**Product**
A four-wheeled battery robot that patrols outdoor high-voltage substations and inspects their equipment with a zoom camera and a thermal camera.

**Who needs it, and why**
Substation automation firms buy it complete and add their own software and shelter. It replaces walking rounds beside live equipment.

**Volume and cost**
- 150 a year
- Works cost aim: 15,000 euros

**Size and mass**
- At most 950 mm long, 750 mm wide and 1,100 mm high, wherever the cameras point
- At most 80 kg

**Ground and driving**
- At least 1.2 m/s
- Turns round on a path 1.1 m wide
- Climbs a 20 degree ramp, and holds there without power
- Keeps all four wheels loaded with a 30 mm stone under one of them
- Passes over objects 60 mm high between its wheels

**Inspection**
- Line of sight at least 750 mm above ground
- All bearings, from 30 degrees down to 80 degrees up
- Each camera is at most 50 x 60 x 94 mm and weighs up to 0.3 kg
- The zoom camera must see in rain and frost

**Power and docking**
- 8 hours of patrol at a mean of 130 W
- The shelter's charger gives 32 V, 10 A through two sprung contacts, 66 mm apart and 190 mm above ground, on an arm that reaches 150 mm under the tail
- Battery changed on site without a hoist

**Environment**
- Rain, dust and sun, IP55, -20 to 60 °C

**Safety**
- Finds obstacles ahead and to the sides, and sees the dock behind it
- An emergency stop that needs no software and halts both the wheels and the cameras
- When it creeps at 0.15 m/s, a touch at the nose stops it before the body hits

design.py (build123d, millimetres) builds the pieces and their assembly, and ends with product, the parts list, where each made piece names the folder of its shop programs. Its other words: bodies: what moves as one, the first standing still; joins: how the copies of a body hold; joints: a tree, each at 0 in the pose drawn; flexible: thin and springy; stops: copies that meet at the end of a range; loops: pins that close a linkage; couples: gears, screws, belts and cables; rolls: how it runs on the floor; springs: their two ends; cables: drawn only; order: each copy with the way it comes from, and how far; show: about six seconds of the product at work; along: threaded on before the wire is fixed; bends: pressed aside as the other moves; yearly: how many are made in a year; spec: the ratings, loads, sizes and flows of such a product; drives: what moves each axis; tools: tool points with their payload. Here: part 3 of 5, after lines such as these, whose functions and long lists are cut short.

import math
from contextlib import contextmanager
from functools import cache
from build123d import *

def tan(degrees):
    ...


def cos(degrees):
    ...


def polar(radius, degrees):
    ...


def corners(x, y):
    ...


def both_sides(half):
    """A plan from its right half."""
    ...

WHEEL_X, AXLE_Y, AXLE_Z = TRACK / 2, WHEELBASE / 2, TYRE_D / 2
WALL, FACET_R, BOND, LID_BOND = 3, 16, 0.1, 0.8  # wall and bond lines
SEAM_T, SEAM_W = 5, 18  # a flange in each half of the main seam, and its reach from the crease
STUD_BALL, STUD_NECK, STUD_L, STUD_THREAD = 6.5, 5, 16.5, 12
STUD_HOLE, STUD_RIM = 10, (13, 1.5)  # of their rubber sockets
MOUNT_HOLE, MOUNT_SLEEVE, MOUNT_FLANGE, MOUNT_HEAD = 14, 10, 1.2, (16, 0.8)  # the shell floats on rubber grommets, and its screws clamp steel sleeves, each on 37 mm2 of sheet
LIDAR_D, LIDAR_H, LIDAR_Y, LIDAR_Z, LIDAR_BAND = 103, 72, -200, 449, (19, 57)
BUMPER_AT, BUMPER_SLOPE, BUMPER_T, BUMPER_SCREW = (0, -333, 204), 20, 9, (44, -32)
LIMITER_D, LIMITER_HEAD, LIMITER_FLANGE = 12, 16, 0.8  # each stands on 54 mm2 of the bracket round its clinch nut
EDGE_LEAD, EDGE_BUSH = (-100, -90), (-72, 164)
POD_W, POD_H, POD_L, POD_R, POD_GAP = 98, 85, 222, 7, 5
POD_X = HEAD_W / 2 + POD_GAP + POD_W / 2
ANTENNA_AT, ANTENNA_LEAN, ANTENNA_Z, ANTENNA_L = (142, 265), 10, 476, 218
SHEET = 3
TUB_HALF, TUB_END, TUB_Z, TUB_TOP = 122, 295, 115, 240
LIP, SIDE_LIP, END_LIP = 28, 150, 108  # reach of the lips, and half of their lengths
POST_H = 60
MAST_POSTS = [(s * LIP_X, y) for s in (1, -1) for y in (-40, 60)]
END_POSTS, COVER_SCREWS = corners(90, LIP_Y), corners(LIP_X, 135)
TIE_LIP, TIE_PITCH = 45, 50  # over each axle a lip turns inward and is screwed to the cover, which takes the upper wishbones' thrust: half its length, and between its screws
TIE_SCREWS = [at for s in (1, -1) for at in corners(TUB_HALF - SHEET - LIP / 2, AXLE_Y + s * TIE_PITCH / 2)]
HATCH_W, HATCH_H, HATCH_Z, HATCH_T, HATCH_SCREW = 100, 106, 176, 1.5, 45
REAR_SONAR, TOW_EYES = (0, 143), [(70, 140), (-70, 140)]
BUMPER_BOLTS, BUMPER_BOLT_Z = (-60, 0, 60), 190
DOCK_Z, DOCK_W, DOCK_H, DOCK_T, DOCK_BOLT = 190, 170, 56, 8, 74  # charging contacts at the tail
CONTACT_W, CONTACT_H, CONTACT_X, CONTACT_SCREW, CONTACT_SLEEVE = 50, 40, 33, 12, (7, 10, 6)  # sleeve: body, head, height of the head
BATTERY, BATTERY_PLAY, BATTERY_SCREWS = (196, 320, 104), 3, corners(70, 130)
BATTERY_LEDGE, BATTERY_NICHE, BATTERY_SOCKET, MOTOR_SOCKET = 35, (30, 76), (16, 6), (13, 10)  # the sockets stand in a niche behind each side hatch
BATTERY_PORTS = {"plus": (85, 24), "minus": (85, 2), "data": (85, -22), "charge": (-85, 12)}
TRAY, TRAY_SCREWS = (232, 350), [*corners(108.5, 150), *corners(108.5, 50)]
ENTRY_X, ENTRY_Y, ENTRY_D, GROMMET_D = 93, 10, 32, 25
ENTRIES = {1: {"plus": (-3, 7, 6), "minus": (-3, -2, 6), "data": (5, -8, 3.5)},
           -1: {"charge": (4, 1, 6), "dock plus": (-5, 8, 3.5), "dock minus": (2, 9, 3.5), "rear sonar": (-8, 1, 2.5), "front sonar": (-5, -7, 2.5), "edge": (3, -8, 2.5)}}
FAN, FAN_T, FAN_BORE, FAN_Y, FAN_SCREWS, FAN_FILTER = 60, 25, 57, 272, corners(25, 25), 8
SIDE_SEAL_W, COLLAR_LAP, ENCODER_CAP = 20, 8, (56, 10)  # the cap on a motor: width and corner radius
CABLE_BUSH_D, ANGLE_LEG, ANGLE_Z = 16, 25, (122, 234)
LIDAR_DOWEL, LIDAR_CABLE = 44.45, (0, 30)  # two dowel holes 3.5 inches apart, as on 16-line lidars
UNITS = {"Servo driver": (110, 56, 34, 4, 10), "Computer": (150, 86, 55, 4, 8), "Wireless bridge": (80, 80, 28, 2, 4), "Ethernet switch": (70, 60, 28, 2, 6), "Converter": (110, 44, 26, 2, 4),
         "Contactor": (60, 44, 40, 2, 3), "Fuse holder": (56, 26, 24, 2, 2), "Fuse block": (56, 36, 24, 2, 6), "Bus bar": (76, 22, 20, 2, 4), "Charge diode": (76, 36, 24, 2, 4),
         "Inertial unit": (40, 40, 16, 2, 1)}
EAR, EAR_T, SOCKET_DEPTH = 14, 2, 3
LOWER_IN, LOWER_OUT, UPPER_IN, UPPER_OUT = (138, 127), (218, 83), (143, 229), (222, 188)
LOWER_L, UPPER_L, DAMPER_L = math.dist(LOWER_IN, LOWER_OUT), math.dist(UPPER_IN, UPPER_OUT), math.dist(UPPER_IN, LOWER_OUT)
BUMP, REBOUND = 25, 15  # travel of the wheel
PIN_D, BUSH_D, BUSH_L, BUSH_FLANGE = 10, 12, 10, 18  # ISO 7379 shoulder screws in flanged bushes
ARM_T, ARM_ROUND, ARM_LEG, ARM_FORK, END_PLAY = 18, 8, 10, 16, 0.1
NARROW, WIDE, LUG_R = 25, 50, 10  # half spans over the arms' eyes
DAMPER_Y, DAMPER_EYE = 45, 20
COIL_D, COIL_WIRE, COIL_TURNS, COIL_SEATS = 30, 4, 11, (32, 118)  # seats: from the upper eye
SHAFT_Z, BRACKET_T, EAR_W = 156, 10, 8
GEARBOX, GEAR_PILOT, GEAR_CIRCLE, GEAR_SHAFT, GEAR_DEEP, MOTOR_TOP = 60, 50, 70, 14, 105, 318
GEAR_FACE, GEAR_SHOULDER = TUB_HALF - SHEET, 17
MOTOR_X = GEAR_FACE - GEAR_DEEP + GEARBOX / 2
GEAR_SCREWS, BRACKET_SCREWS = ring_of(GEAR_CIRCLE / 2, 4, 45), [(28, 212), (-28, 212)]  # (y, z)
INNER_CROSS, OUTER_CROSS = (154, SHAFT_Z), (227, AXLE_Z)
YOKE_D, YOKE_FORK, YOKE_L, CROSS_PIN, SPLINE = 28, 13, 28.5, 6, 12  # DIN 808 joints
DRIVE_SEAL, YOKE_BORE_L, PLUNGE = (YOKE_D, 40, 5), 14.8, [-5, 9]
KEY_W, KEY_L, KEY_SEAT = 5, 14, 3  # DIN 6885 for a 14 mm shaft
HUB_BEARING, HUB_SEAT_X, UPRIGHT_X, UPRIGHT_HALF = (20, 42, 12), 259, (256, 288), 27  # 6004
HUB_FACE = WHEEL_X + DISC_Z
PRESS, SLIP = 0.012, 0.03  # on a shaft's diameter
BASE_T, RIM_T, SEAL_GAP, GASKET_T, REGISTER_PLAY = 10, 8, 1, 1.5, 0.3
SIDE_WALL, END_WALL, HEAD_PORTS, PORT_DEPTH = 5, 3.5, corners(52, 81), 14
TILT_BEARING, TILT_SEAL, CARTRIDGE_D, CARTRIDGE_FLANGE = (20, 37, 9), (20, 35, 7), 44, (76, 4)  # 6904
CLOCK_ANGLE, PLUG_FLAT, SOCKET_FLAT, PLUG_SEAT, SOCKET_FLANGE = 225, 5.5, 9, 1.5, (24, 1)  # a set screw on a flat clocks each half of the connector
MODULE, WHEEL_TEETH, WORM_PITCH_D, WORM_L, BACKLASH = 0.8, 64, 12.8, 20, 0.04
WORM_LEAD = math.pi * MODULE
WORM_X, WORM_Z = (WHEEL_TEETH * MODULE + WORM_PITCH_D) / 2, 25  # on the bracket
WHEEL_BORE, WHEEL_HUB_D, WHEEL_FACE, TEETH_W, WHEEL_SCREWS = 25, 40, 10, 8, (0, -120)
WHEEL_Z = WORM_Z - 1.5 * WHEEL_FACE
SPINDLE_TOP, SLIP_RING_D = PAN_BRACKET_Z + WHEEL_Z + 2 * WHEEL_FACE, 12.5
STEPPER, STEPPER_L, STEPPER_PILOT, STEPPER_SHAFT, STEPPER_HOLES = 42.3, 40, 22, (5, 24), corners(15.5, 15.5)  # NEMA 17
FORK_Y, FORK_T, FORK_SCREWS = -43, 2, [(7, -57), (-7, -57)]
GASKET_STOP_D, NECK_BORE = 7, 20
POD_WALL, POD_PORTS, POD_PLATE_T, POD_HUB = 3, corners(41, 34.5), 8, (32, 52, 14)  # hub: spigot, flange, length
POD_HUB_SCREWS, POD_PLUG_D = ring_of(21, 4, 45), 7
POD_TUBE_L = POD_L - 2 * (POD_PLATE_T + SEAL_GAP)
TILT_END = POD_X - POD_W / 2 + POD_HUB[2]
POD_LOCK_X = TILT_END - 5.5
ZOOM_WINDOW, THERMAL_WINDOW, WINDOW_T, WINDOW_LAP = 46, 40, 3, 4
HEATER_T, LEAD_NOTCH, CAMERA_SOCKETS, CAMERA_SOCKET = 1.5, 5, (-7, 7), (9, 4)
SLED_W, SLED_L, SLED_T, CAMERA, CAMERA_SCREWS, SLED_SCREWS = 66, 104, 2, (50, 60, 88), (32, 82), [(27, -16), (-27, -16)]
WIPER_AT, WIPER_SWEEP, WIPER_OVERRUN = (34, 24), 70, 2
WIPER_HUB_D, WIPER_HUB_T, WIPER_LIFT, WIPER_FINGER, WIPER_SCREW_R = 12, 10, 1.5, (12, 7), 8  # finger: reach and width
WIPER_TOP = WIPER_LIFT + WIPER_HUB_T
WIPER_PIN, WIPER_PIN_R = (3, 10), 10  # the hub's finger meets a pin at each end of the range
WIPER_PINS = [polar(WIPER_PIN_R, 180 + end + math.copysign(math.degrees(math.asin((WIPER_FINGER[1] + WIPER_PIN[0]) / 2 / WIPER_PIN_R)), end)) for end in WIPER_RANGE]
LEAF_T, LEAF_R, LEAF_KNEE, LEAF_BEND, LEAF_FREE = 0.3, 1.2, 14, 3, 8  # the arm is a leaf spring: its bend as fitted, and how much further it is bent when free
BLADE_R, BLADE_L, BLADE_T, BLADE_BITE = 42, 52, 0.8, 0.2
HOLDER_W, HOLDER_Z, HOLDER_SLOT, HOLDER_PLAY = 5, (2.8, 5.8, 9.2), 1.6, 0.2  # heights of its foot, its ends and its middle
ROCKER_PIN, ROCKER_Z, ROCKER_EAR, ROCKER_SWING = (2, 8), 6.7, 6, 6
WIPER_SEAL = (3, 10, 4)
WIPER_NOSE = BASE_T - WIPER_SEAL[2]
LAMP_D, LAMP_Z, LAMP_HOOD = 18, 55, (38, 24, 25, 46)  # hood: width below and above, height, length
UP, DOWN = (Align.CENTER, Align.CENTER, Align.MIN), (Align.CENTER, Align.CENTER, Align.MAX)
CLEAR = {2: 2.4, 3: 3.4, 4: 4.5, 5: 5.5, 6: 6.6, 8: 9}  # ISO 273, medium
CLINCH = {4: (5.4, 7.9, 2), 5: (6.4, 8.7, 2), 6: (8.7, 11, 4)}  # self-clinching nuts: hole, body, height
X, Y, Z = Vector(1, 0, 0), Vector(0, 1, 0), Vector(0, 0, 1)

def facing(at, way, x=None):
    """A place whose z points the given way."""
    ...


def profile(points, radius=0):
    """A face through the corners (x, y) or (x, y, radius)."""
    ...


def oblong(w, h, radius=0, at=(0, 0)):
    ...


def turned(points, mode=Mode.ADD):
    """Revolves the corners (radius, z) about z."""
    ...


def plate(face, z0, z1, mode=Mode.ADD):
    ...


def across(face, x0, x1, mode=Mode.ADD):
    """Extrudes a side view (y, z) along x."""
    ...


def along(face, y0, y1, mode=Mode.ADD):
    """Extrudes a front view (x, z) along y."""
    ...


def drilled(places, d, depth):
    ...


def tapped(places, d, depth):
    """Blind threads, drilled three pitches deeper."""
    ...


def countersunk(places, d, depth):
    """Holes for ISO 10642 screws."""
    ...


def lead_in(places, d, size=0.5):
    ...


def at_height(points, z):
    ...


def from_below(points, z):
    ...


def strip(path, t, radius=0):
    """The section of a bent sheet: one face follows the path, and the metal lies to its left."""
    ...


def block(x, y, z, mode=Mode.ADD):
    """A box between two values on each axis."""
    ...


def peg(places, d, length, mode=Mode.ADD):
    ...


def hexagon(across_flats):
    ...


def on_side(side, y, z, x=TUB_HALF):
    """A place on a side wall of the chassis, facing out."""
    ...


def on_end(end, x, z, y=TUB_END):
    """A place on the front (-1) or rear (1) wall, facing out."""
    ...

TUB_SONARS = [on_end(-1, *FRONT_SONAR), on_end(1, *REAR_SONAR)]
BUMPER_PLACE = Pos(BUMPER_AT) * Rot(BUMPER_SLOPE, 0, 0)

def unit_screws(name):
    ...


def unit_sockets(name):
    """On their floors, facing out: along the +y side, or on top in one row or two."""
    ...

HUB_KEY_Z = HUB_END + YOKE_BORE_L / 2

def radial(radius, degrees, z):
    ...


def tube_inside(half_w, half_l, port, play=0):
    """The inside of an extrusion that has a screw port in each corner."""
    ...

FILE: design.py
def make_worm_wheel():
    """Bought. Its teeth are throated: each section is the mate of the worm's section there, so that the two touch along a line."""
    pitch, reach = WHEEL_TEETH * MODULE / 2, WORM_PITCH_D / 2

    def contact(u, h, side):
        """Radius and angle of the point that a flank of the worm touches, u from the worm's axis and h off the wheel's middle."""
        r = math.hypot(u, h)
        flank = MODULE / 2 * math.atan2(h, u) + side * (WORM_LEAD / 4 + (r - reach) * tan(20))
        y = (reach - u) / (side * tan(20) * u / r - MODULE / 2 * h / r**2)
        return math.hypot(WORM_X - u, y), math.degrees(math.atan2(y, WORM_X - u) - (y - flank) / pitch)

    def teeth(h):
        root, tip = math.sqrt((reach + 1.5 * MODULE) ** 2 - h**2), reach - 0.7 - h**2 / 40
        tooth = [[contact(u, h, s) for u in (root, (root + tip) / 2, tip)[::-s]] for s in (-1, 1)]
        flanks = [[(*polar(r, a + 360 * k / WHEEL_TEETH), WORM_Z - WHEEL_Z + h) for r, a in flank] for k in range(WHEEL_TEETH) for flank in tooth]
        return Wire([e for a, b in zip(flanks, [*flanks[1:], flanks[0]]) for e in (Edge.make_three_point_arc(*a), Edge.make_line(a[-1], b[0]))])

    hub, bore, top = WHEEL_HUB_D / 2, WHEEL_BORE / 2, 2 * WHEEL_FACE
    with BuildPart() as wheel:
        add(Solid.make_loft([teeth(h) for h in (-TEETH_W / 2, 0, TEETH_W / 2)]))
        turned([(0, 0), (hub - 0.5, 0), (hub, 0.5), (hub, top), (0, top)])
        turned([(0, 0), (bore + 0.5, 0), (bore, 0.5), (bore, top - 0.5), (bore + 0.5, top), (0, top)], Mode.SUBTRACT)
        drilled([radial(hub, a, WHEEL_FACE / 2) for a in WHEEL_SCREWS], 6, hub - bore + 1)
    return wheel.part


FORK_Z = SPINDLE_TOP + 4


def make_slip_ring_fork():
    """Takes the slip ring's rotor round with the head."""
    with BuildPart() as fork:
        across(strip([(FORK_SCREWS[0][1] - 6, BASE_T), (FORK_Y + FORK_T, BASE_T), (FORK_Y + FORK_T, FORK_Z), (6, FORK_Z)], FORK_T), -12, 12)
        plate(oblong(4.8, 20, 2, (0, 6)), FORK_Z, FORK_Z + FORK_T, Mode.SUBTRACT)
        drilled(at_height(FORK_SCREWS, BASE_T + FORK_T), CLEAR[3] + 0.4, FORK_T)
    return fork.part


# ---------------------------------------------------------------- camera pods (along z, which points forward; y is up)
def pod_inside(play=0):
    return tube_inside(POD_W / 2 - POD_WALL, POD_H / 2 - POD_WALL, POD_PORTS[0], play)


LAMP_CABLE_Z = POD_TUBE_L / 2 - LAMP_HOOD[3] + 12


def pod_tube(side):
    """The pod on that side of the head; its inner wall takes the hub."""
    half = POD_TUBE_L / 2
    wall = facing((-side * POD_W / 2, 0, 0), (-side, 0, 0), Y)
    with BuildPart() as tube:
        plate(oblong(POD_W, POD_H, POD_R) - pod_inside(), -half, half)
        drilled(at_height(POD_PORTS, half), 3.3, POD_TUBE_L)
        drilled([*at_height(POD_PORTS, half), *from_below(POD_PORTS, -half)], 4, PORT_DEPTH)
        drilled([wall], POD_HUB[0] + 0.1, POD_WALL)
        countersunk([wall * Pos(x, y) for x, y in POD_HUB_SCREWS], 3, POD_WALL)
        drilled([facing((side * (POD_LOCK_X - POD_X), -POD_H / 2, 0), -Y)], POD_PLUG_D, POD_H / 2 - POD_HUB[1] / 2)
        if side > 0:
            drilled([facing((0, POD_H / 2, LAMP_CABLE_Z), Y)], CABLE_BUSH_D, POD_WALL)
    return tube.part


def make_zoom_pod_tube():
    return pod_tube(1)


def make_thermal_pod_tube():
    return pod_tube(-1)


def make_pod_hub():
    """From the pod's outer face at z = 0 inward"""
    (spigot, flange_d, length), bore = POD_HUB, TILT_BEARING[0] / 2
    with BuildPart() as hub:
        turned([(bore + 0.5, 0), (spigot / 2 - 0.5, 0), (spigot / 2, 0.5), (spigot / 2, POD_WALL), (flange_d / 2, POD_WALL), (flange_d / 2, length - 0.5), (flange_d / 2 - 0.5, length), (bore, length), (bore, 0.5)])
        drilled(at_height(POD_HUB_SCREWS, length), 3, length - POD_WALL)
        drilled([facing((-flange_d / 2, 0, length + POD_LOCK_X - TILT_END), -X)], 6, flange_d / 2 - bore + 1)
    return hub.part


def make_pod_gasket():
    with BuildPart() as gasket:
        plate(oblong(POD_W - 0.4, POD_H - 0.4, POD_R) - pod_inside(), -GASKET_T / 2, GASKET_T / 2)
        drilled(at_height(POD_PORTS, GASKET_T), GASKET_STOP_D - 0.2, 2 * GASKET_T)
    return gasket.part


def pod_plate():
    """Its outer face is z = 0; a register on its back enters the tube."""
    plate(oblong(POD_W, POD_H, POD_R), -POD_PLATE_T, 0)
    plate(pod_inside(REGISTER_PLAY), -BASE_T, -POD_PLATE_T)
    drilled(at_height(POD_PORTS, 0), CLEAR[4], POD_PLATE_T)
    drilled(at_height(POD_PORTS, 0), 8, 4)


def lead_notch(d, side):
    """Where the leads of a window's heater leave, on the side toward the head."""
    return -side * (d / 2 - WINDOW_LAP), 0


def window_seat(d, depth, side):
    drilled([Pos()], d + 1, depth)
    drilled([Pos()], d - 2 * WINDOW_LAP, BASE_T)
    drilled([Pos(*lead_notch(d, side))], LEAD_NOTCH, BASE_T)
    tapped(from_below(SLED_SCREWS, -BASE_T), 3, 5)


def make_pod_back():
    with BuildPart() as back:
        pod_plate()
        plate(oblong(64, 68, 6.5), -BASE_T, -3, Mode.SUBTRACT)
    return back.part


def make_zoom_face():
    with BuildPart() as face:
        pod_plate()
        window_seat(ZOOM_WINDOW, WINDOW_T, 1)
        drilled([Pos(*WIPER_AT)], 8, BASE_T)  # M8 for the wiper motor's nose
        drilled([Pos(*WIPER_AT)], *WIPER_SEAL[1:])
        lead_in([Pos(*WIPER_AT)], WIPER_SEAL[1], 0.3)
        pins, (d, length) = [Pos(*WIPER_AT) * Pos(x, y) for x, y in WIPER_PINS], WIPER_PIN
        drilled(pins, d, length / 2)  # reamed blind, so that the pod stays shut
        drilled(pins, d - 0.2, length / 2 + 1.5)
        lead_in(pins, d, 0.3)
    return face.part


def make_thermal_face():
    with BuildPart() as face:
        pod_plate()
        window_seat(THERMAL_WINDOW, WINDOW_T + HEATER_T, -1)
        drilled([Pos()], THERMAL_WINDOW + 8, 0.8)  # the bright ring round the window
    return face.part


def make_camera_sled():
    """From the face plate's back at z = 0"""
    floor = -CAMERA[1] / 2 - SLED_T
    with BuildPart() as sled:
        across(strip([(-8, 0), (floor, 0), (floor, -SLED_L)], SLED_T), -SLED_W / 2, SLED_W / 2)
        drilled([Pos()], ZOOM_WINDOW - 2 * WINDOW_LAP + 2, SLED_T)
        drilled(at_height(SLED_SCREWS, 0), CLEAR[3], SLED_T)
        for z in CAMERA_SCREWS:  # slots, for aiming
            along(oblong(CLEAR[3] + 3, CLEAR[3], CLEAR[3] / 2, (0, -z)), floor, floor + SLED_T, Mode.SUBTRACT)
    return sled.part


WIPER_SET_SCREW = facing((0, WIPER_HUB_D / 2, WIPER_LIFT + WIPER_HUB_T / 2), Y)


def make_wiper_hub():
    """Like the wiper's other pieces it is drawn about the shaft, parked along -x, with the window at z = 0."""
    reach, width = WIPER_FINGER
    with BuildPart() as hub:
        peg([Pos(0, 0, WIPER_LIFT)], WIPER_HUB_D, WIPER_HUB_T)
        plate(oblong(reach, width, 1, (-reach / 2, 0)), WIPER_LIFT, WIPER_TOP)
        drilled([Pos(0, 0, WIPER_TOP)], 3.02, WIPER_HUB_T)
        drilled([Pos(-WIPER_SCREW_R, 0, WIPER_TOP)], 3, WIPER_HUB_T)
        drilled([WIPER_SET_SCREW], 3, 5)
    return hub.part


def make_wiper_arm():
    """A tapered leaf of 0.24 N/mm. The window holds its tip 3.9 above where it would lie free, so it presses the blade on with 0.9 N and follows play and wear."""
    width, half, ear = WIPER_FINGER[1], HOLDER_W / 2 + HOLDER_PLAY, ROCKER_EAR / 2
    under = lambda r: WIPER_TOP - (r - LEAF_KNEE) * tan(LEAF_BEND)
    pin, drop = Pos(-BLADE_R, 0, ROCKER_Z) * Rot(0, -LEAF_BEND, 0), (under(BLADE_R) - ROCKER_Z) * cos(LEAF_BEND)
    side = [(width / 2, width / 2, 3), (-LEAF_KNEE - 2, width / 2, 0), (ear + 1 - BLADE_R, half - LEAF_R, 0), (-BLADE_R, half - LEAF_R, 0)]
    with BuildPart() as arm:
        along(strip([(-BLADE_R, under(BLADE_R)), (-LEAF_KNEE, WIPER_TOP), (width, WIPER_TOP)], LEAF_T, LEAF_R), -width, width)
        plate(profile([*side, *[(x, -y, r) for x, y, r in reversed(side)]]), 0, 2 * WIPER_TOP, Mode.INTERSECT)
        fork = strip([(-half, 0.5 - ear), (-half, drop), (half, drop), (half, 0.5 - ear)], LEAF_T, LEAF_R)
        extrude(pin * (Plane.YZ * fork), ear, both=True)
        peg([pin * facing((0, -width, 0), Y)], ROCKER_PIN[0] + 0.2, 2 * width, Mode.SUBTRACT)
        drilled(at_height([(0, 0), (-WIPER_SCREW_R, 0)], WIPER_TOP + LEAF_T), 3.2, LEAF_T)
    return arm.part


def make_blade_holder():
    """Rocks on a pin at its middle, so that the lip bears evenly."""
    (foot, end, middle), half = HOLDER_Z, BLADE_L / 2
    with BuildPart() as holder:
        along(Pos(-BLADE_R, 0) * profile(both_sides([(half, foot, 0), (half, end, 1), (2, middle, 4)])), -HOLDER_W / 2, HOLDER_W / 2)
        block((-BLADE_R - half, half - BLADE_R), (-BLADE_T / 2 - 0.05, BLADE_T / 2 + 0.05), (foot, foot + HOLDER_SLOT), Mode.SUBTRACT)
        drilled([facing((-BLADE_R, HOLDER_W / 2, ROCKER_Z), Y)], ROCKER_PIN[0] + 0.1, HOLDER_W)
    return holder.part

def make_wiper_blade():
    """A rubber lip, bonded into the holder's slot."""
    with BuildPart() as blade:
        block((-BLADE_R - BLADE_L / 2, BLADE_L / 2 - BLADE_R), (-BLADE_T / 2, BLADE_T / 2), (-BLADE_BITE, HOLDER_Z[0] + HOLDER_SLOT))
    return blade.part


def make_lamp_hood():
    """On the zoom pod's roof (y = 0), its front at z = 0."""
    below, above, height, length = LAMP_HOOD
    with BuildPart() as hood:
        plate(profile(both_sides([(below / 2, 0, 0), (above / 2, height, 5)])), -length, 0)
        drilled([Pos(0, LAMP_Z - POD_H / 2)], LAMP_D + 0.2, 20)
        drilled([Pos(0, LAMP_Z - POD_H / 2)], LAMP_D - 4, length - 4)
        block((-8.5, 8.5), (0, LAMP_Z - POD_H / 2), (3 - length, -22), Mode.SUBTRACT)  # way for the cable
    return hood.part


# ---------------------------------------------------------------- bought parts, drawn to their outside sizes
def shank(d, length, top=0):
    return [(0, -length), (0.38 * d, -length), (d / 2, 0.12 * d - length), (d / 2, top)]


def hex_socket(across_flats, top, depth):
    plate(hexagon(across_flats), top - depth, top, Mode.SUBTRACT)


def make_cap_screw(d, length):
    head, key = {3: (5.5, 2.5), 4: (7, 3), 5: (8.5, 4), 6: (10, 5), 6.35: (9.5, 4.76)}[d]
    with BuildPart() as screw:
        turned([*shank(d, length), (head / 2, 0), (head / 2, 0.9 * d), (head / 2 - 0.1 * d, d), (0, d)])
        hex_socket(key, d, 0.55 * d)
    return screw.part


def make_button_screw(d, length):
    head, height, key = {3: (5.7, 1.65, 2), 4: (7.6, 2.2, 2.5), 5: (9.5, 2.75, 3), 6: (10.5, 3.3, 4)}[d]
    with BuildPart() as screw:
        turned([*shank(d, length), (head / 2, 0), (head / 2, 0.15 * height), (0.4 * head, 0.72 * height, 0.5 * d), (0.22 * head, height), (0, height)])
        hex_socket(key, height, 0.6 * height)
    return screw.part


def make_countersunk_screw(d, length):
    with BuildPart() as screw:
        turned([*shank(d, length, -0.62 * d), (1.12 * d, 0), (0, 0)])
        hex_socket({3: 2, 4: 2.5, 5: 3, 6: 4}[d], 0, 0.42 * d)
    return screw.part


def make_set_screw(d, length):
    with BuildPart() as screw:
        turned([*shank(d, length), (0, 0)])
        hex_socket(d / 2, 0, 0.45 * length)
    return screw.part


def make_shoulder_screw(length):
    """ISO 7379, M8; the shoulder stands on z = 0."""
    with BuildPart() as screw:
        turned([*shank(8, 13, -2.8), (3.1, -2.8), (3.1, 0), (PIN_D / 2 - 0.3, 0), (PIN_D / 2 - 0.01, 0.3), (PIN_D / 2 - 0.01, length), (8, length), (8, length + 6.4), (7.4, length + 7), (0, length + 7)])
        hex_socket(5, length + 7, 4.2)
    return screw.part


def make_nut(d, across_flats, height, flange_d=0):
    with BuildPart() as nut:
        plate(hexagon(across_flats), 0, 0.75 * height)
        peg([Pos()], across_flats - 0.5, height)
        if flange_d:
            peg([Pos()], flange_d, 1.5)
        peg([Pos()], d, height, Mode.SUBTRACT)
    return nut.part


def make_ring(bore, outside, z0, z1):
    with BuildPart() as ring:
        turned([(bore / 2, z0), (outside / 2, z0), (outside / 2, z1), (bore / 2, z1)])
    return ring.part


def make_clinch_nut(d):
    hole, body, height = CLINCH[d]
    with BuildPart() as nut:
        turned([(d / 2, -0.9), (hole / 2, -0.9), (hole / 2, 0), (body / 2, 0), (body / 2, height), (d / 2, height)])
    return nut.part


def make_post():
    with BuildPart() as post:
        plate(hexagon(10), 0, POST_H)
        turned([*shank(6, 10), (0, 0)])
        drilled([Pos(0, 0, POST_H)], 6, 12)
    return post.part


def make_bearing_ring(size, outer):
    bore, outside, width = size
    split_d = bore + 0.32 * (outside - bore)
    with BuildPart() as ring:
        a, b = (split_d / 2 + 0.02, outside / 2) if outer else (bore / 2, split_d / 2)
        race = b - 0.14 * (outside - bore)
        side = [(a, 0.3), (race, 0.3), (race, 0), (b, 0, 0.5)] if outer else [(a, 0, 0.5), (b, 0)]
        turned([*side, *[(p[0], width - p[1], *p[2:]) for p in reversed(side)]])
    return ring.part


def make_shaft_seal(size):
    """Type A lip seal, with its press allowance: its air side is z = 0."""
    r, h, w = size[0] / 2, (size[1] + 0.2 - size[0]) / 2, size[2]
    case = [(0.93, 0), (1, 0.1), (1, 0.9), (0.93, 1), (0.76, 1), (0.72, 0.95), (0.72, 0.28)]
    lip = [(0.3, 0.28), (0.25, 0.42), (0.3, 0.56), (0.36, 0.8), (0.3, 0.95), (0.23, 0.95), (0, 0.72), (0.2, 0.28), (0.22, 0)]
    with BuildPart() as seal:
        turned([*[(r + a * h, b * w) for a, b in case], *[(r + a * w, b * w) for a, b in lip]])
    return seal.part


def make_circlip(groove, width, t, gap=4):
    """On the floor of its groove; a negative width makes it a bore's clip."""
    circles = [(Pos(), groove / 2), (Pos(0, 0.2 * width), groove / 2 + 0.8 * width)]
    inner, outer = sorted(circles, key=lambda circle: circle[1])
    with BuildPart() as clip:
        with BuildSketch():
            for (place, radius), mode in ((outer, Mode.ADD), (inner, Mode.SUBTRACT)):
                with Locations(place):
                    Circle(radius, mode=mode)
            Rectangle(gap, groove, align=(Align.CENTER, Align.MAX), mode=Mode.SUBTRACT)
        extrude(amount=t)
    return clip.part


def make_bush():
    with BuildPart() as bush:
        turned([(PIN_D / 2 + 0.02, 1 - BUSH_L), (BUSH_D / 2 - 0.3, 1 - BUSH_L), (BUSH_D / 2 + 0.02, 1.8 - BUSH_L), (BUSH_D / 2 + 0.02, 0), (BUSH_FLANGE / 2, 0), (BUSH_FLANGE / 2, 0.4), (BUSH_FLANGE / 2 - 1, 1), (PIN_D / 2 + 0.02, 1)])
    return bush.part


def make_key():
    with BuildPart() as key:
        plate(profile([(x, y, KEY_W / 2 * (y > 0)) for x, y in corners(KEY_W / 2, KEY_L / 2)]), 0, KEY_W)
    return key.part


def make_grommet():
    r = GROMMET_D / 2
    with BuildPart() as grommet:
        turned([(r - 2.5, 2), (r + 2.5, 2, 0.8), (r + 2.5, 0), (r, 0), (r, -SHEET), (r + 0.8, -SHEET), (r + 0.8, -SHEET - 1), (r - 0.5, -SHEET - 4), (r - 2.5, -SHEET - 4)])
    return grommet.part


def make_cable_entry(side):
    """A rubber plug in two halves, which closes round leads that have their plugs on."""
    r = ENTRY_D / 2
    with BuildPart() as entry:
        turned([(0, 2), (r + 3, 2, 0.8), (r + 3, 0), (r, 0), (r, -SHEET), (r + 0.8, -SHEET), (r + 0.8, -SHEET - 1), (r - 0.5, -SHEET - 4), (0, -SHEET - 4)])
        for x, y, d in ENTRIES[side].values():
            drilled([Pos(x, y, 2)], d, 10)
    return entry.part


def make_shell_grommet():
    """It is drawn free: the sleeve stretches its bore, and the sleeve's head squeezes its flange by a fifth."""
    bore, r, rim, t = MOUNT_SLEEVE / 2 - 0.1, MOUNT_HOLE / 2, MOUNT_HEAD[0] / 2 + 0.5, MOUNT_FLANGE + 0.3
    with BuildPart() as grommet:
        turned([(bore, -WALL), (r, -WALL), (r, 0), (rim, 0), (rim, t), (bore, t)])
    return grommet.part


def make_sleeve(bore, body, length, head, height):
    """Its head stands on z = 0."""
    with BuildPart() as sleeve:
        turned([(bore / 2, -length), (body / 2 - 0.3, -length), (body / 2, 0.3 - length), (body / 2, 0), (head / 2, 0), (head / 2, height), (bore / 2, height)])
    return sleeve.part


def make_ball_stud():
    """Its hexagon stands on z = 0."""
    with BuildPart() as stud:
        turned([*shank(4, STUD_THREAD), (0, 0)])
        plate(hexagon(7), 0, 2)
        peg([Pos()], STUD_NECK, STUD_L - STUD_BALL / 2)
        with Locations((0, 0, STUD_L - STUD_BALL / 2)):
            Sphere(STUD_BALL / 2)
    return stud.part


def make_stud_socket():
    """The ball snaps through it, and hangs on its underside."""
    bore, r, (rim, t) = STUD_NECK / 2, STUD_HOLE / 2, STUD_RIM
    with BuildPart() as socket:
        turned([(bore + 1.2, t), (rim / 2, t, 0.5), (rim / 2, 0), (r, 0), (r, -SEAM_T), (r + 1, -SEAM_T), (r - 0.3, -SEAM_T - t), (bore, -SEAM_T - t), (bore, -t)])
    return socket.part


TERMINAL_T, TERMINAL_L, TERMINAL_BARREL = 0.8, 18.3, 4.9


def make_ring_terminal():
    """Its lead leaves along x."""
    with BuildPart() as terminal:
        peg([Pos()], 8.5, TERMINAL_T)
        block((0, 9), (-1.7, 1.7), (0, TERMINAL_T))
        peg([facing((7.8, 0, 2), X)], TERMINAL_BARREL, TERMINAL_L - 7.8)
        peg([Pos()], 4.3, TERMINAL_T, Mode.SUBTRACT)
    return terminal.part


def make_tow_eye():
    """DIN 580 M8."""
    with BuildPart() as eye:
        turned([*shank(8, 13), (10, 0), (10, 2.7), (2.2, 6), (0, 6)])
        with Locations(Pos(0, 0, 18.2) * Rot(90, 0, 0)):
            Torus(14, 4)
    return eye.part


def fan_frame(t, bore):
    plate(oblong(FAN, FAN, 4), 0, t)
    drilled([Pos(0, 0, t)], bore, t)
    drilled(at_height(FAN_SCREWS, t), 4.3, t)


def make_fan():
    """It blows up z."""
    with BuildPart() as fan:
        fan_frame(FAN_T, FAN_BORE)
        peg([Pos(0, 0, 0.5)], 31, FAN_T - 0.5)
        with Locations(Pos(0, 0, FAN_T - 1.5)), PolarLocations(22, 3):
            Box(15, 3.8, 3)
        with Locations(Pos(0, 0, 11)), PolarLocations(20, 7):
            Box(13, 18, 1, rotation=(40, 0, 0))
    return fan.part


def make_filter_frame():
    with BuildPart() as frame:
        fan_frame(FAN_FILTER, FAN_BORE)
    return frame.part


def make_cable_bush():
    r = CABLE_BUSH_D / 2
    with BuildPart() as bush:
        turned([(r - 1.2, 1, 0.6), (r + 1.5, 1), (r + 1.5, 0), (r + 0.04, 0), (r + 0.04, -6), (r - 0.3, -7), (r - 1.2, -7, 0.4)])
    return bush.part


def make_o_ring(bore, cord):
    with BuildPart() as ring:
        Torus((bore + cord) / 2, cord / 2)
    return ring.part


def make_breather(d):
    with BuildPart() as plug:
        turned([(0, -4.5), (d / 2 - 0.4, -4.5), (d / 2 + 0.15, -3.5), (d / 2 + 0.15, 0), (d / 2 + 2.5, 0), (d / 2 + 2.5, d / 4, d / 6), (0, d / 4)])
    return plug.part


def make_gear_motor():
    """The flange is z = 0 and the output points to +z; the motor stands up y."""
    half, middle, top = GEARBOX / 2, MOTOR_X - GEAR_FACE, MOTOR_TOP - SHAFT_Z
    with BuildPart() as unit:
        plate(oblong(GEARBOX, GEARBOX, 3), -12, 0)
        peg([Pos(0, 0, middle)], GEARBOX - 1, -middle)
        peg([Pos()], GEAR_PILOT, SHEET + 2)
        along(oblong(GEARBOX, GEARBOX, 4, (0, middle)), -half, top - 24)
        along(oblong(ENCODER_CAP[0], *ENCODER_CAP, (0, middle)), top - 24, top)  # encoder cap
        peg([facing((x, top, middle), Y) for x in (-MOTOR_SOCKET[0], MOTOR_SOCKET[0])], 16, MOTOR_SOCKET[1])  # power and encoder sockets
        drilled([Pos(0, 0, SHEET + 2)], GEAR_SHOULDER + 0.1, 25)
        drilled(at_height(GEAR_SCREWS, 0), 5, 10)
    return unit.part


def make_gear_motor_shaft():
    """The yoke seats on its shoulder."""
    shoulder, r = INNER_CROSS[0] - YOKE_L - GEAR_FACE, GEAR_SHAFT / 2 - 0.01
    end = shoulder + YOKE_BORE_L
    with BuildPart() as shaft:
        turned([(0, -19.9), (GEAR_SHOULDER / 2, -19.9), (GEAR_SHOULDER / 2, shoulder), (r, shoulder), (r, end - 0.5), (r - 0.5, end), (0, end)])
        across(oblong(KEY_W, KEY_L, KEY_W / 2, (0, shoulder + YOKE_BORE_L / 2)), 0, KEY_TOP)
    return shaft.part


KEY_TOP = GEAR_SHAFT / 2 - KEY_SEAT + KEY_W
YOKE_SCREW_Z = -17


def fork_of_joint():
    """Two ears on x round the cross at the origin, standing on -z."""
    ears = profile([(-6, -YOKE_FORK - 1), (6, -YOKE_FORK - 1), (6, 6, 6), (-6, 6, 6)])
    across(ears, 7.6, 12.6)
    across(ears, -12.6, -7.6)
    drilled([facing((13, 0, 0), X)], CROSS_PIN + 0.04, 26)


def make_end_yoke():
    """Its bore is capped, so that no water gets round the seal."""
    floor = -YOKE_FORK - 0.5
    with BuildPart() as yoke:
        turned([(GEAR_SHAFT / 2, -YOKE_L + 0.5), (GEAR_SHAFT / 2 + 0.5, -YOKE_L), (YOKE_D / 2 - 0.7, -YOKE_L), (YOKE_D / 2, 1 - YOKE_L), (YOKE_D / 2, -YOKE_FORK), (0, -YOKE_FORK), (0, floor), (GEAR_SHAFT / 2, floor)])
        fork_of_joint()
        block((0, KEY_TOP + 0.3), (-KEY_W / 2 - 0.02, KEY_W / 2 + 0.02), (-YOKE_L, floor), Mode.SUBTRACT)
        drilled([facing((YOKE_D / 2, 0, YOKE_SCREW_Z), X)], 5, YOKE_D / 2 - KEY_TOP)
    return yoke.part


def make_joint_cross():
    with BuildPart() as cross:
        Box(15, 15, 9)
        Cylinder(CROSS_PIN / 2, 25, rotation=(90, 0, 0))
        Cylinder(CROSS_PIN / 2, 25, rotation=(0, 90, 0))
    return cross.part


def make_shaft_sleeve():
    with BuildPart() as sleeve:
        turned([(0, -44), (9, -44), (9, -22), (YOKE_D / 2, -18), (YOKE_D / 2, -YOKE_FORK), (0, -YOKE_FORK)])
        fork_of_joint()
        plate(hexagon(SPLINE + 0.06), -44, -14.5, Mode.SUBTRACT)
    return sleeve.part


def make_shaft_bar():
    with BuildPart() as bar:
        turned([(0, -21), (9.1, -21), (9.1, -43), (10.5, -43), (10.5, -19), (YOKE_D / 2, -17), (YOKE_D / 2, -YOKE_FORK), (0, -YOKE_FORK)])  # a shroud covers the slide
        plate(hexagon(SPLINE), -54, -21)
        fork_of_joint()
    return bar.part


def lower_outer_at(lift):
    """Where the lower outer pivot stands when the wheel has risen by lift."""
    drop = LOWER_IN[1] - LOWER_OUT[1] - lift
    return LOWER_IN[0] + math.sqrt(LOWER_L**2 - drop**2), LOWER_IN[1] - drop


DAMPER_IN, DAMPER_OUT = DAMPER_L - math.dist(UPPER_IN, lower_outer_at(BUMP)), math.dist(UPPER_IN, lower_outer_at(-REBOUND)) - DAMPER_L
PISTON_Z, DAMPER_BODY_L = 70, 96


def damper_eye(z):
    """With the sleeve, on -y, that sets it off from the wishbone."""
    peg([facing((0, -6, z), Y)], DAMPER_EYE - 1, 12)
    peg([facing((0, NARROW - DAMPER_Y, z), Y)], 15, DAMPER_Y - NARROW + DAMPER_EYE / 2 - END_PLAY)
    peg([facing((0, -30, z), Y)], PIN_D + 0.03, 60, Mode.SUBTRACT)


def make_damper_body():
    """From its upper eye along +z."""
    with BuildPart() as body:
        turned([(0, 4), (6, 4), (6, 13), (10, 17), (10, COIL_SEATS[0] - 5), (COIL_D / 2, COIL_SEATS[0] - 4), (COIL_D / 2, COIL_SEATS[0]), (10, COIL_SEATS[0]), (10, DAMPER_BODY_L), (4.03, DAMPER_BODY_L),
                (4.03, PISTON_Z + 8 + DAMPER_OUT), (8.03, PISTON_Z + 8 + DAMPER_OUT), (8.03, PISTON_Z - DAMPER_IN), (0, PISTON_Z - DAMPER_IN)])
        damper_eye(0)
    return body.part


def make_damper_rod():
    seat = COIL_SEATS[1]
    with BuildPart() as rod:
        turned([(0, PISTON_Z), (8, PISTON_Z), (8, PISTON_Z + 8), (4, PISTON_Z + 8), (4, seat - 3), (10.5, seat - 3), (10.5, seat), (COIL_D / 2, seat), (COIL_D / 2, seat + 2), (6, seat + 8), (6, DAMPER_L - 4), (0, DAMPER_L - 4)])
        damper_eye(DAMPER_L)
    return rod.part


def make_damper_spring():
    """A helix of even pitch, with open ends."""
    low, high = COIL_SEATS
    radius, lead = (COIL_D - COIL_WIRE) / 2, (high - low - COIL_WIRE) / (COIL_TURNS - 1)
    path = Edge.make_helix(lead, high - low - COIL_WIRE, radius, (0, 0, low + COIL_WIRE / 2))
    with BuildPart() as spring:
        add(Solid.sweep(Plane(path @ 0, z_dir=path % 0) * Face(Wire.make_circle(COIL_WIRE / 2)), Wire([path]), is_frenet=True))
    return spring.part


def make_battery():
    width, length, height = BATTERY
    with BuildPart() as battery:
        plate(oblong(width, length, 6), 0, height)
        for s in (1, -1):
            plate(oblong(2 * BATTERY_NICHE[0], BATTERY_NICHE[1], 5, (s * width / 2, 0)), BATTERY_LEDGE, height, Mode.SUBTRACT)
            along(oblong(100, 28, 12, (0, height - 28)), *sorted((s * length / 2, s * (length / 2 - 22))), Mode.SUBTRACT)  # grips
        peg(at_height(BATTERY_PORTS.values(), BATTERY_LEDGE), *BATTERY_SOCKET)  # keyed, touch-proof sockets
        drilled(from_below(BATTERY_SCREWS, 0), 6, 12)
    return battery.part


def make_unit(name):
    """A cased module with an ear at each end, and keyed sockets."""
    length, width, height, *_ = UNITS[name]
    with BuildPart() as unit:
        plate(oblong(length + 2 * EAR, width, 3), 0, EAR_T)
        plate(oblong(length, width, 3), 0, height)
        if name in ("Computer", "Converter"):
            with Locations(Pos(0, 0, height)), GridLocations(1, 8, 1, width // 8):
                Box(length, 4, 8, align=DOWN, mode=Mode.SUBTRACT)  # cooling fins
        with Locations(*unit_sockets(name)):
            Box(14, 9, SOCKET_DEPTH, align=UP, mode=Mode.SUBTRACT)
        drilled(at_height(unit_screws(name), EAR_T), 5, EAR_T)
    return unit.part


def make_compression_limiter():
    top = BUMPER_T + LIMITER_FLANGE
    with BuildPart() as limiter:
        turned([(3.2, 0), (LIMITER_D / 2, 0), (LIMITER_D / 2, BUMPER_T), (LIMITER_HEAD / 2, BUMPER_T), (LIMITER_HEAD / 2, top), (3.2, top)])
    return limiter.part


def make_lidar():
    low, high = LIDAR_BAND
    r = LIDAR_D / 2
    with BuildPart() as lidar:
        turned([(0, 0), (r, 0, 1), (r, low), (r - 3, low), (r - 3, high), (r, high), (r, LIDAR_H, 2), (0, LIDAR_H)])
        drilled(from_below([(0, 0)], 0), 6.35, 9)  # 1/4-20
        drilled(from_below([(LIDAR_DOWEL, 0)], 0), 4.05, 6)
        plate(oblong(5.5, 4.05, 2, (-LIDAR_DOWEL, 0)), 0, 6, Mode.SUBTRACT)  # a slot for the second dowel
    return lidar.part


def make_antenna():
    with BuildPart() as antenna:
        turned([(0, -9), (5, -9), (5, 0), (9, 0), (9, 8, 3), (4.5, 11), (4.5, 16), (1.6, 32), (1, 32), (1, ANTENNA_L - 6), (2, ANTENNA_L - 6), (2, ANTENNA_L, 1.5), (0, ANTENNA_L)])
        for z, r in ((50, 4.5), (56, 4.5), (62, 4.5), (146, 3), (151, 3)):  # two loading coils
            with Locations(Pos(0, 0, z) * Rot(0, 25, 0)):
                Cylinder(r, 1.6)
    return antenna.part


def make_panel_part(d, head, height, depth):
    """A barrel through the shell, under a flared head."""
    with BuildPart() as part:
        turned([(0, -depth), (d / 2, -depth), (d / 2, 0), (head[0] / 2, 0), (head[0] / 2, 2), (head[1] / 2, height, 1), (0, height)])
    return part.part


def make_operator(head, height, depth):
    """A 22 mm button or switch, notched for the catches of its contact block."""
    with BuildPart() as operator:
        add(make_panel_part(22, head, height, depth))
        for s in (1, -1):
            block((10.2 * s, 12 * s), (-3.5, 3.5), (2.9 - depth, 5 - depth), Mode.SUBTRACT)
    return operator.part


def catches(depth):
    """Two springy arms that hook on to the barrel of an operator."""
    for s in (1, -1):
        block((11.1 * s, 14 * s), (-4, 4), (-depth - 5, -depth), Mode.SUBTRACT)
        along(profile([(s * x, z - depth) for x, z in ((11.1, -5), (12.3, -5), (12.3, 4.8), (11.1, 4.8), (10.5, 3.4), (10.5, 3), (11.1, 3))]), -3, 3)


def make_stop_head():
    with BuildPart() as head:
        turned([(0, 11), (9, 11), (9, 20), (15, 20, 1.5), (15, 39, 9), (0, 39)])
    return head.part


def make_key_switch():
    with BuildPart() as switch:
        add(make_operator((29.5, 24), 10, 26))
        block((-1.2, 1.2), (-4, 4), (4, 10), Mode.SUBTRACT)
    return switch.part


def make_stop_contacts():
    with BuildPart() as contacts:
        plate(oblong(29.5, 29.5, 2), -19, -13)
        plate(oblong(38, 30), -47, -19)
        catches(13)
    return contacts.part


def make_switch_block():
    with BuildPart() as contacts:
        plate(oblong(30, 30, 2), -60, -26)
        catches(26)
    return contacts.part


def make_head_socket():
    """Its face is z = 0."""
    r, (rim, t) = NECK_BORE / 2 - 0.02, SOCKET_FLANGE
    with BuildPart() as socket:
        turned([(0, -12), (r, -12), (r, -t), (rim / 2, -t), (rim / 2, 0), (5.2, 0), (4.6, -1), (4.6, -8.5), (0, -8.5)])
        block((SOCKET_FLAT, r + 1), (-r, r), (-12, -3), Mode.SUBTRACT)
        block((-4.7, -3.9), (-0.8, 0.8), (-8.5, -2))  # key
    return socket.part


def make_head_plug():
    """Its shoulder is z = 0."""
    r, tip = SLIP_RING_D / 2, -PLUG_SEAT - 9
    with BuildPart() as plug:
        turned([(0, tip), (4, tip), (4.5, tip + 0.5), (4.5, 0), (r, 0), (r, 12), (0, 12)])
        block((PLUG_FLAT, r + 1), (-r, r), (2, 10), Mode.SUBTRACT)
        block((-4.7, -3.7), (-1, 1), (tip, -3), Mode.SUBTRACT)  # keyway
    return plug.part


def make_led():
    with BuildPart() as led:
        turned([(0, 0), (2.9, 0), (2.9, 1), (2.5, 1), (2.5, 8.6, 2.4), (0, 8.6)])
        for s in (1, -1):
            block((s, 1.5 * s), (-0.25, 0.25), (-4, 0))
    return led.part


def make_stepper():
    """Flange at z = 0, shaft toward +z."""
    with BuildPart() as motor:
        plate(oblong(STEPPER, STEPPER), -STEPPER_L, 0)
        chamfer(motor.edges().filter_by(Axis.Z), 4.5)
        peg([Pos()], STEPPER_PILOT, 2)
        peg([Pos(0, 0, -STEPPER_L - 10)], 26, 10)  # encoder
        drilled([Pos(0, 0, 2)], STEPPER_SHAFT[0] + 0.1, 22)
        drilled(at_height(STEPPER_HOLES, 0), 3, 4.5)
    return motor.part


def make_d_shaft(d, z0, z1, flat):
    with BuildPart() as shaft:
        peg([Pos(0, 0, z0)], d, z1 - z0)
        block((d / 2 - 0.5, d), (-d, d), (z1 - flat, z1), Mode.SUBTRACT)
    return shaft.part


def make_slip_ring():
    with BuildPart() as ring:
        turned([(0, -20), (SLIP_RING_D / 2, -20), (SLIP_RING_D / 2, 0), (10, 0), (10, 2), (3.05, 2), (3.05, -12), (0, -12)])
    return ring.part


def make_slip_ring_rotor():
    with BuildPart() as rotor:
        peg([Pos(0, 0, -11.9)], 6, 22)
        for s in (1, -1):
            block((s * 2.25, s * 4), (-4, 4), (3, 11), Mode.SUBTRACT)
    return rotor.part


def make_camera(lens):
    """From its lens at z = 0 back along -z."""
    width, height, length = CAMERA
    with BuildPart() as camera:
        plate(oblong(width, height if lens else height - 16, 3, (0, 0 if lens else -8)), -length - 6, -18)
        r = 18 if lens else 15
        turned([(0, -18), (r, -18), (r, 0), (r - 3, 0), (r - 3, -2), (0, -1)])
        peg(from_below([(x, 0) for x in CAMERA_SOCKETS], -length - 6), *CAMERA_SOCKET)  # keyed sockets for supply and video
        drilled([facing((0, -height / 2, -z), -Y) for z in CAMERA_SCREWS], 3, 5)
    return camera.part


def make_wiper_motor():
    """Its nose screws into the face plate, whose back is z = 0."""
    with BuildPart() as motor:
        turned([(0, -40), (7, -40), (7, 0), (4, 0), (4, WIPER_NOSE), (1.53, WIPER_NOSE), (1.53, -8), (0, -8)])
    return motor.part


def make_dowel(d, length):
    r = (d + PRESS) / 2
    with BuildPart() as dowel:
        turned([(0, 0), (r - 0.2, 0), (r, 0.6), (r, length - 0.6), (r - 0.2, length), (0, length)])
    return dowel.part


def make_slab(width, length, t):
    with BuildPart() as slab:
        plate(oblong(width, length, 2), 0, t)
    return slab.part


def make_disc(d, t):
    with BuildPart() as disc:
        peg([Pos()], d, t)
    return disc.part


# ---------------------------------------------------------------- the list of copies, and the order in which they go in
PLACES, BODIES, JOINS, ORDER, SCREWS = {}, {"chassis": []}, [], [], {}
BENCH = [ORDER]
HERE, FLIP = Pos(), Rot(180, 0, 0)


def xyz(vector):
    return [round(c, 4) + 0 for c in Vector(vector)]


def spot(frame, x=0, y=0, z=0):
    return xyz((frame * Pos(x, y, z)).position)


def heading(frame, x=0, y=0, z=1):
    return xyz((frame * Pos(x, y, z)).position - frame.position)


def copy_of(name, place, body):
    PLACES.setdefault(name, []).append(place)
    BODIES.setdefault(body, []).append(f"{name}-{len(PLACES[name])}")
    return BODIES[body][-1]


def way_out(frame, moves):
    """The moves lead from the frame outward and are given in it; a number is a move along its z."""
    path = [heading(frame, *(move if isinstance(move, tuple) else (0, 0, move))) for move in moves]
    if len(path) == 1:
        return {"from": xyz(Vector(path[0]).normalized()), "travel": round(Vector(path[0]).length, 1)}
    return {"path": path} if path else {}


def fit(name, places, *moves, body="chassis", to=None, by="press", **how):
    """Puts in copies of a piece, those that come the same way in one step, and joins them to a piece that is there."""
    steps = []
    for place in places if isinstance(places, list) else [places]:
        copy, way = copy_of(name, place, body), way_out(place, moves) | how
        if not steps or steps[-1] != {"put": steps[-1]["put"], **way}:
            steps.append({"put": [], **way})
        steps[-1]["put"].append(copy)
        if to:
            JOINS.append([copy, to, by])
    BENCH[-1].extend(steps)
    return copy


def fit_unit(parts, frame, *moves):
    """The parts (name, place, body) of one bought unit, in one step."""
    copies = [copy_of(*part) for part in parts]
    BENCH[-1].append({"put": copies, **way_out(frame, moves)})
    return copies


def fit_bearing(number, place, travel, inner, outer):
    return fit_unit([(f"Bearing {number} inner ring", place, inner), (f"Bearing {number} outer ring", place, outer)], place, travel)


def screw(kind, d, length, places, body="chassis", travel=0):
    """Screws go in with medium-strength thread lock, which also seals them. Those that touch ABS, which it would crack, have a nylon patch instead, and those with a lock nut go in dry."""
    name = f"{kind} M{d}x{length}"
    SCREWS[name] = kind, d, length
    return fit(name, places, travel or length + 2, body=body)


def clinch(d, places, sheet, *moves):
    fit(f"Clinch nut M{d}", places, 6, *moves, to=sheet)


@contextmanager
def aside(name, frame, *moves):
    """What is fitted within is built on the bench, and then put in as one."""
    BENCH.append([])
    yield
    ORDER.append({"group": name, "steps": BENCH.pop()})
    BENCH[-1].append({"put": [f"@{name}"], **way_out(frame, moves)})


def on(frame, points, z=0):
    return [frame * Pos(x, y, z) for x, y in points]


def under(frame, points, z=0):
    return [place * FLIP for place in on(frame, points, z)]


JOINTS, STOPS, LOOPS, COUPLES, SPRINGS, DRIVES, WHEELS = [], [], [], [], [], [], []


def joint(name, parent, child, frame, kind="hinge", **more):
    """Along the z of the frame."""
    JOINTS.append({"name": name, "type": kind, "on": parent, "moves": child, "at": spot(frame), "axis": heading(frame), **more})


def loop(first, second, frame):
    LOOPS.append({"between": [first, second], "at": spot(frame), "axis": heading(frame)})


# ---------------------------------------------------------------- assembly: chassis
SIDES = (1, -1)


def behind(place, depth, x=0):
    return place * Pos(x, 0, -depth) * FLIP


def fit_sonars(name, places, wall):
    for place in places:
        fit(name, place, 26)
        fit("Sensor nut", behind(place, wall), 24)


def fasten_shell(places, shell, sleeve, length):
    fit("Shell grommet", places, 8, to=shell)
    fit(sleeve, [place * Pos(0, 0, MOUNT_FLANGE) for place in places], length)
    screw("Shell screw", 5, length, [place * Pos(0, 0, MOUNT_FLANGE + MOUNT_HEAD[1]) for place in places])


def assemble_chassis():
    tub = fit("Chassis", HERE)
    fit("Corner angle", [Pos(x, y) * Rot(0, 0, 90 * k) for k, (x, y) in enumerate(corners(GEAR_FACE, TUB_END - SHEET))], 130, to=tub, by="weld")
    clinch(5, [on_side(side, y + u, z, GEAR_FACE) * FLIP for side in SIDES for y in (-AXLE_Y, AXLE_Y) for u, z in BRACKET_SCREWS], tub, LIP, (0, 50, 0))
    clinch(5, [on_end(1, s * DOCK_BOLT, DOCK_Z, TUB_END - SHEET) * FLIP for s in SIDES], tub)
    clinch(5, on(HERE, TRAY_SCREWS, TUB_Z + SHEET), tub)
    clinch(6, under(HERE, [*MAST_POSTS, *END_POSTS, *COVER_SCREWS], TUB_TOP - SHEET), tub)
    for side in SIDES:
        clinch(6, under(HERE, [at for at in TIE_SCREWS if side * at[0] > 0], TUB_TOP - SHEET), tub, (-side * LIP, 0, 0), -30)
        hatch, holes = on_side(side, 0, HATCH_Z), [(0, HATCH_SCREW), (0, -HATCH_SCREW)]
        clinch(4, under(hatch, holes, -SHEET), tub)
        fit("Side hatch", hatch, 40)
        screw("Button screw", 4, 8, on(hatch, holes, HATCH_T))
    fit_sonars("Ultrasonic sensor", TUB_SONARS, SHEET)
    fit("Cable bush", on_end(-1, *EDGE_BUSH), 20, to=tub)
    eyes = [on_end(1, *at) for at in TOW_EYES]
    fit("Tow eye", eyes, 20)
    fit("Pivot nut", [behind(eye, SHEET) for eye in eyes], 15)
    bolts = [(s * BUMPER_SCREW[0], BUMPER_SCREW[1]) for s in SIDES]
    with aside("bumper", HERE, (0, -60, 0)):
        bracket = fit("Bumper bracket", HERE)
        clinch(5, [on_end(-1, x, BUMPER_BOLT_Z, TUB_END + SHEET) for x in BUMPER_BOLTS], bracket)
        clinch(6, under(BUMPER_PLACE, bolts, -SHEET), bracket)
        bumper = fit("Bumper", BUMPER_PLACE, 40)
        fit("Safety edge", BUMPER_PLACE, (0, -20, 0), to=bumper, by="glue")
        fit("Compression limiter", on(BUMPER_PLACE, bolts), 14, to=bumper)
        screw("Button screw", 6, 20, on(BUMPER_PLACE, bolts, BUMPER_T + LIMITER_FLANGE))
    screw("Cap screw", 5, 10, [on_end(-1, x, BUMPER_BOLT_Z, TUB_END - SHEET) * FLIP for x in BUMPER_BOLTS])
    dock, studs = on_end(1, 0, DOCK_Z), [(s * CONTACT_X + u * CONTACT_SCREW, 0) for s in SIDES for u in SIDES]
    with aside("dock", dock, 60):
        fit("Dock insulator", dock)
        fit("Charging contact", on(dock, [(s * CONTACT_X, 0) for s in SIDES], DOCK_T), 20)
        fit("Contact sleeve", under(dock, studs), 12)  # contact, sleeve, terminal and nut are clamped metal on metal
        screw("Countersunk screw", 4, 25, on(dock, studs, DOCK_T + 4))
        fit("Ring terminal", [place * Rot(0, 0, -90) for place in under(dock, studs[::3], -CONTACT_SLEEVE[2])], 14)
        fit("Lock nut M4", [*under(dock, studs[::3], -CONTACT_SLEEVE[2] - TERMINAL_T), *under(dock, studs[1:3], -CONTACT_SLEEVE[2])], 14)
    screw("Button screw", 5, 16, on(dock, [(s * DOCK_BOLT, 0) for s in SIDES], DOCK_T))


# ---------------------------------------------------------------- assembly: one corner
def link_place(start, end):
    """Its x runs from one pivot to the other."""
    return Pos(start[0], 0, start[1]) * Rot(0, math.degrees(math.atan2(start[1] - end[1], end[0] - start[0])), 0)


def swing(lift):
    """The lower wishbone's turn when its wheel has risen by lift."""
    x, z = lower_outer_at(lift)
    return round(math.degrees(math.atan2(z - LOWER_IN[1], x - LOWER_IN[0]) - math.atan2(LOWER_OUT[1] - LOWER_IN[1], LOWER_OUT[0] - LOWER_IN[0])), 1)


CORNERS = {f"{lengthwise} {crosswise}": (Pos(0, end * AXLE_Y) * Rot(0, 0, 90 - 90 * side), side, end)
           for lengthwise, end in (("front", -1), ("rear", 1)) for crosswise, side in (("left", 1), ("right", -1))}


def assemble_drive(tag, corner, hand):
    """The gear motor, its bracket, and the jointed half-shaft. The motor is lowered in the battery's bay, and slid under its lip the way that hand gives."""
    flange, face = corner * on_side(1, 0, SHAFT_Z, GEAR_FACE), corner * on_side(1, 0, SHAFT_Z, TUB_HALF + BRACKET_T)
    motor = fit_unit([("Gear motor", flange, "chassis"), ("Gear motor shaft", flange, f"{tag} motor")], flange, -23, (-hand * 2 * TIE_LIP, 0, 0), (0, 260, 0))
    with aside(f"{tag} bracket", face, 50):
        bracket = fit("Suspension bracket", corner)
        fit("Drive seal", face * Pos(0, 0, -DRIVE_SEAL[2]), 20, to=bracket)  # its lip faces the dirt; the gearbox has a seal of its own
    screw("Cap screw", 5, 16, on(face, GEAR_SCREWS, -5))
    screw("Cap screw", 5, 12, on(face, [(u, z - SHAFT_Z) for u, z in BRACKET_SCREWS], -5))
    inner, outer = corner * on_side(1, 0, INNER_CROSS[1], INNER_CROSS[0]), corner * on_side(1, 0, OUTER_CROSS[1], OUTER_CROSS[0]) * FLIP
    middle = corner * link_place(INNER_CROSS, OUTER_CROSS)
    sleeve, bar = middle * Rot(0, -90, 0), middle * Pos(math.dist(INNER_CROSS, OUTER_CROSS), 0, 0) * Rot(0, 90, 0)
    fit_unit([("End yoke", inner, f"{tag} motor"), ("Joint cross", sleeve, f"{tag} inner cross"), ("Shaft sleeve", sleeve, f"{tag} sleeve"), ("Shaft bar", bar, f"{tag} bar"),
              ("Joint cross", bar, f"{tag} outer cross"), ("End yoke", outer, f"{tag} wheel")], face, 60)
    screw("Set screw", 5, 5, inner * facing((YOKE_D / 2, 0, YOKE_SCREW_Z), X), f"{tag} motor")
    joint(f"{tag} drive", "chassis", f"{tag} motor", Pos(inner.position) * facing((0, 0, 0), X))
    joint(f"{tag} inner cross", f"{tag} motor", f"{tag} inner cross", inner * Rot(0, 90, 0), range=[-45, 45])
    joint(f"{tag} sleeve", f"{tag} inner cross", f"{tag} sleeve", sleeve * Rot(0, 90, 0), range=[-35, 35])
    joint(f"{tag} plunge", f"{tag} sleeve", f"{tag} bar", bar, "slide", range=PLUNGE)
    joint(f"{tag} outer cross", f"{tag} bar", f"{tag} outer cross", bar * Rot(0, 90, 0), range=[-35, 35])
    for s in SIDES:  # one at each ear of the yoke
        loop(f"{tag} outer cross", f"{tag} wheel", outer * Rot(0, 90, 0) * Pos(0, 0, 10 * s))
    # 0.64 N m x 30 x 0.9 at 100 rpm; turning on the spot asks about 14 N m, and a slope of 20 degrees 8.
    # The brake's 0.5 N m x 30 holds that slope, and stops the robot at 0.62 g, short of the 0.72 g that lifts its tail.
    DRIVES.append({"joint": f"{tag} wheel", "by": motor, "rated": 17, "peak": 35, "speed": 600, "brake": True})
    return outer

def assemble_upright(tag, corner, yoke):
    carrier, wheel, width = f"{tag} upright", f"{tag} wheel", HUB_BEARING[2]
    seat, axle = corner * on_side(1, 0, AXLE_Z, HUB_SEAT_X), corner * on_side(1, 0, AXLE_Z, HUB_FACE)
    with aside(carrier, axle, 70):
        upright = fit("Upright", corner, body=carrier)
        rings = [fit_bearing(6004, seat * Pos(0, 0, k * width), 45, wheel, carrier) for k in range(2)]
        fit("Bore circlip 42", seat * Pos(0, 0, 2 * width + 0.15), 20, body=carrier, to=upright, by="snap")
        hub = fit("Hub", axle, 70, body=wheel)
        fit("Shaft circlip 20", seat * Pos(0, 0, -1.35), -25, body=wheel, to=hub, by="snap")
        fit("Key", axle * facing((GEAR_SHAFT / 2 - KEY_SEAT, 0, HUB_KEY_Z), X, Y), 40, body=wheel)
        for inner, outer in rings:
            JOINS.extend([[inner, hub, "press"], [outer, upright, "press"]])
    screw("Set screw", 5, 5, yoke * facing((YOKE_D / 2, 0, YOKE_SCREW_Z), X), wheel)
    joint(wheel, carrier, wheel, Pos(axle.position) * facing((0, 0, 0), X))


def assemble_suspension(tag, corner, hand):
    """The damper lies on the side of the wishbones that hand gives."""
    carrier, lower, upper, tube, rod = (f"{tag} {part}" for part in ("upright", "lower wishbone", "upper wishbone", "damper", "damper rod"))
    for name, body, start, end, span, lift in (("Lower wishbone", lower, LOWER_IN, LOWER_OUT, WIDE, -45), ("Upper wishbone", upper, UPPER_IN, UPPER_OUT, NARROW, 45)):
        arm = corner * link_place(start, end)
        with aside(body, arm, lift):
            wishbone = fit(name, arm, body=body)
            eyes = [arm * facing((x, s * (half - ARM_LEG), 0), Y * -s, Z) for x, half in ((0, span), (math.dist(start, end), NARROW)) for s in SIDES]
            fit("Bush", eyes, 11, (30, 0, 0), body=body, to=wishbone)
    damper = corner * Pos(0, hand * DAMPER_Y) * link_place(UPPER_IN, LOWER_OUT) * facing((0, 0, 0), X, Z * -hand)
    *ends, spring = fit_unit([("Damper body", damper, tube), ("Damper rod", damper, rod), ("Damper spring", damper, tube)], damper, (0, 50, 0))
    pivot = lambda at, y=0, way=-1: corner * facing((at[0], y, at[1]), Y * way)
    for at, half, length, body in ((LOWER_IN, WIDE, 100, "chassis"), (UPPER_IN, NARROW, 80, "chassis"), (LOWER_OUT, NARROW, 80, carrier), (UPPER_OUT, NARROW, 50, carrier)):
        fit(f"Pivot screw {length}", pivot(at, -hand * half, hand), length + 16, body=body)
        fit("Pivot nut", pivot(at, -hand * half, -hand), 15, body=body)
    joint(f"{tag} suspension", "chassis", lower, pivot(LOWER_IN), range=[swing(-REBOUND), swing(BUMP)])
    # the damper's ends stop the whole linkage; the next three ranges are only room for it to follow in
    joint(carrier, lower, carrier, pivot(LOWER_OUT), range=[-25, 25])
    joint(upper, "chassis", upper, pivot(UPPER_IN), range=[-25, 25])
    joint(tube, "chassis", tube, pivot(UPPER_IN, hand * DAMPER_Y), range=[-15, 15])
    joint(f"{tag} stroke", tube, rod, damper, "slide", range=[-round(DAMPER_IN, 2), round(DAMPER_OUT, 2)])
    STOPS.extend({"joint": f"{tag} stroke", "at": at, "between": ends} for at in JOINTS[-1]["range"])
    loop(upper, carrier, pivot(UPPER_OUT))
    loop(rod, carrier, pivot(LOWER_OUT, hand * DAMPER_Y))
    SPRINGS.append({"copy": spring, "from": [tube, spot(damper, z=COIL_SEATS[0])], "to": [rod, spot(damper, z=COIL_SEATS[1])]})
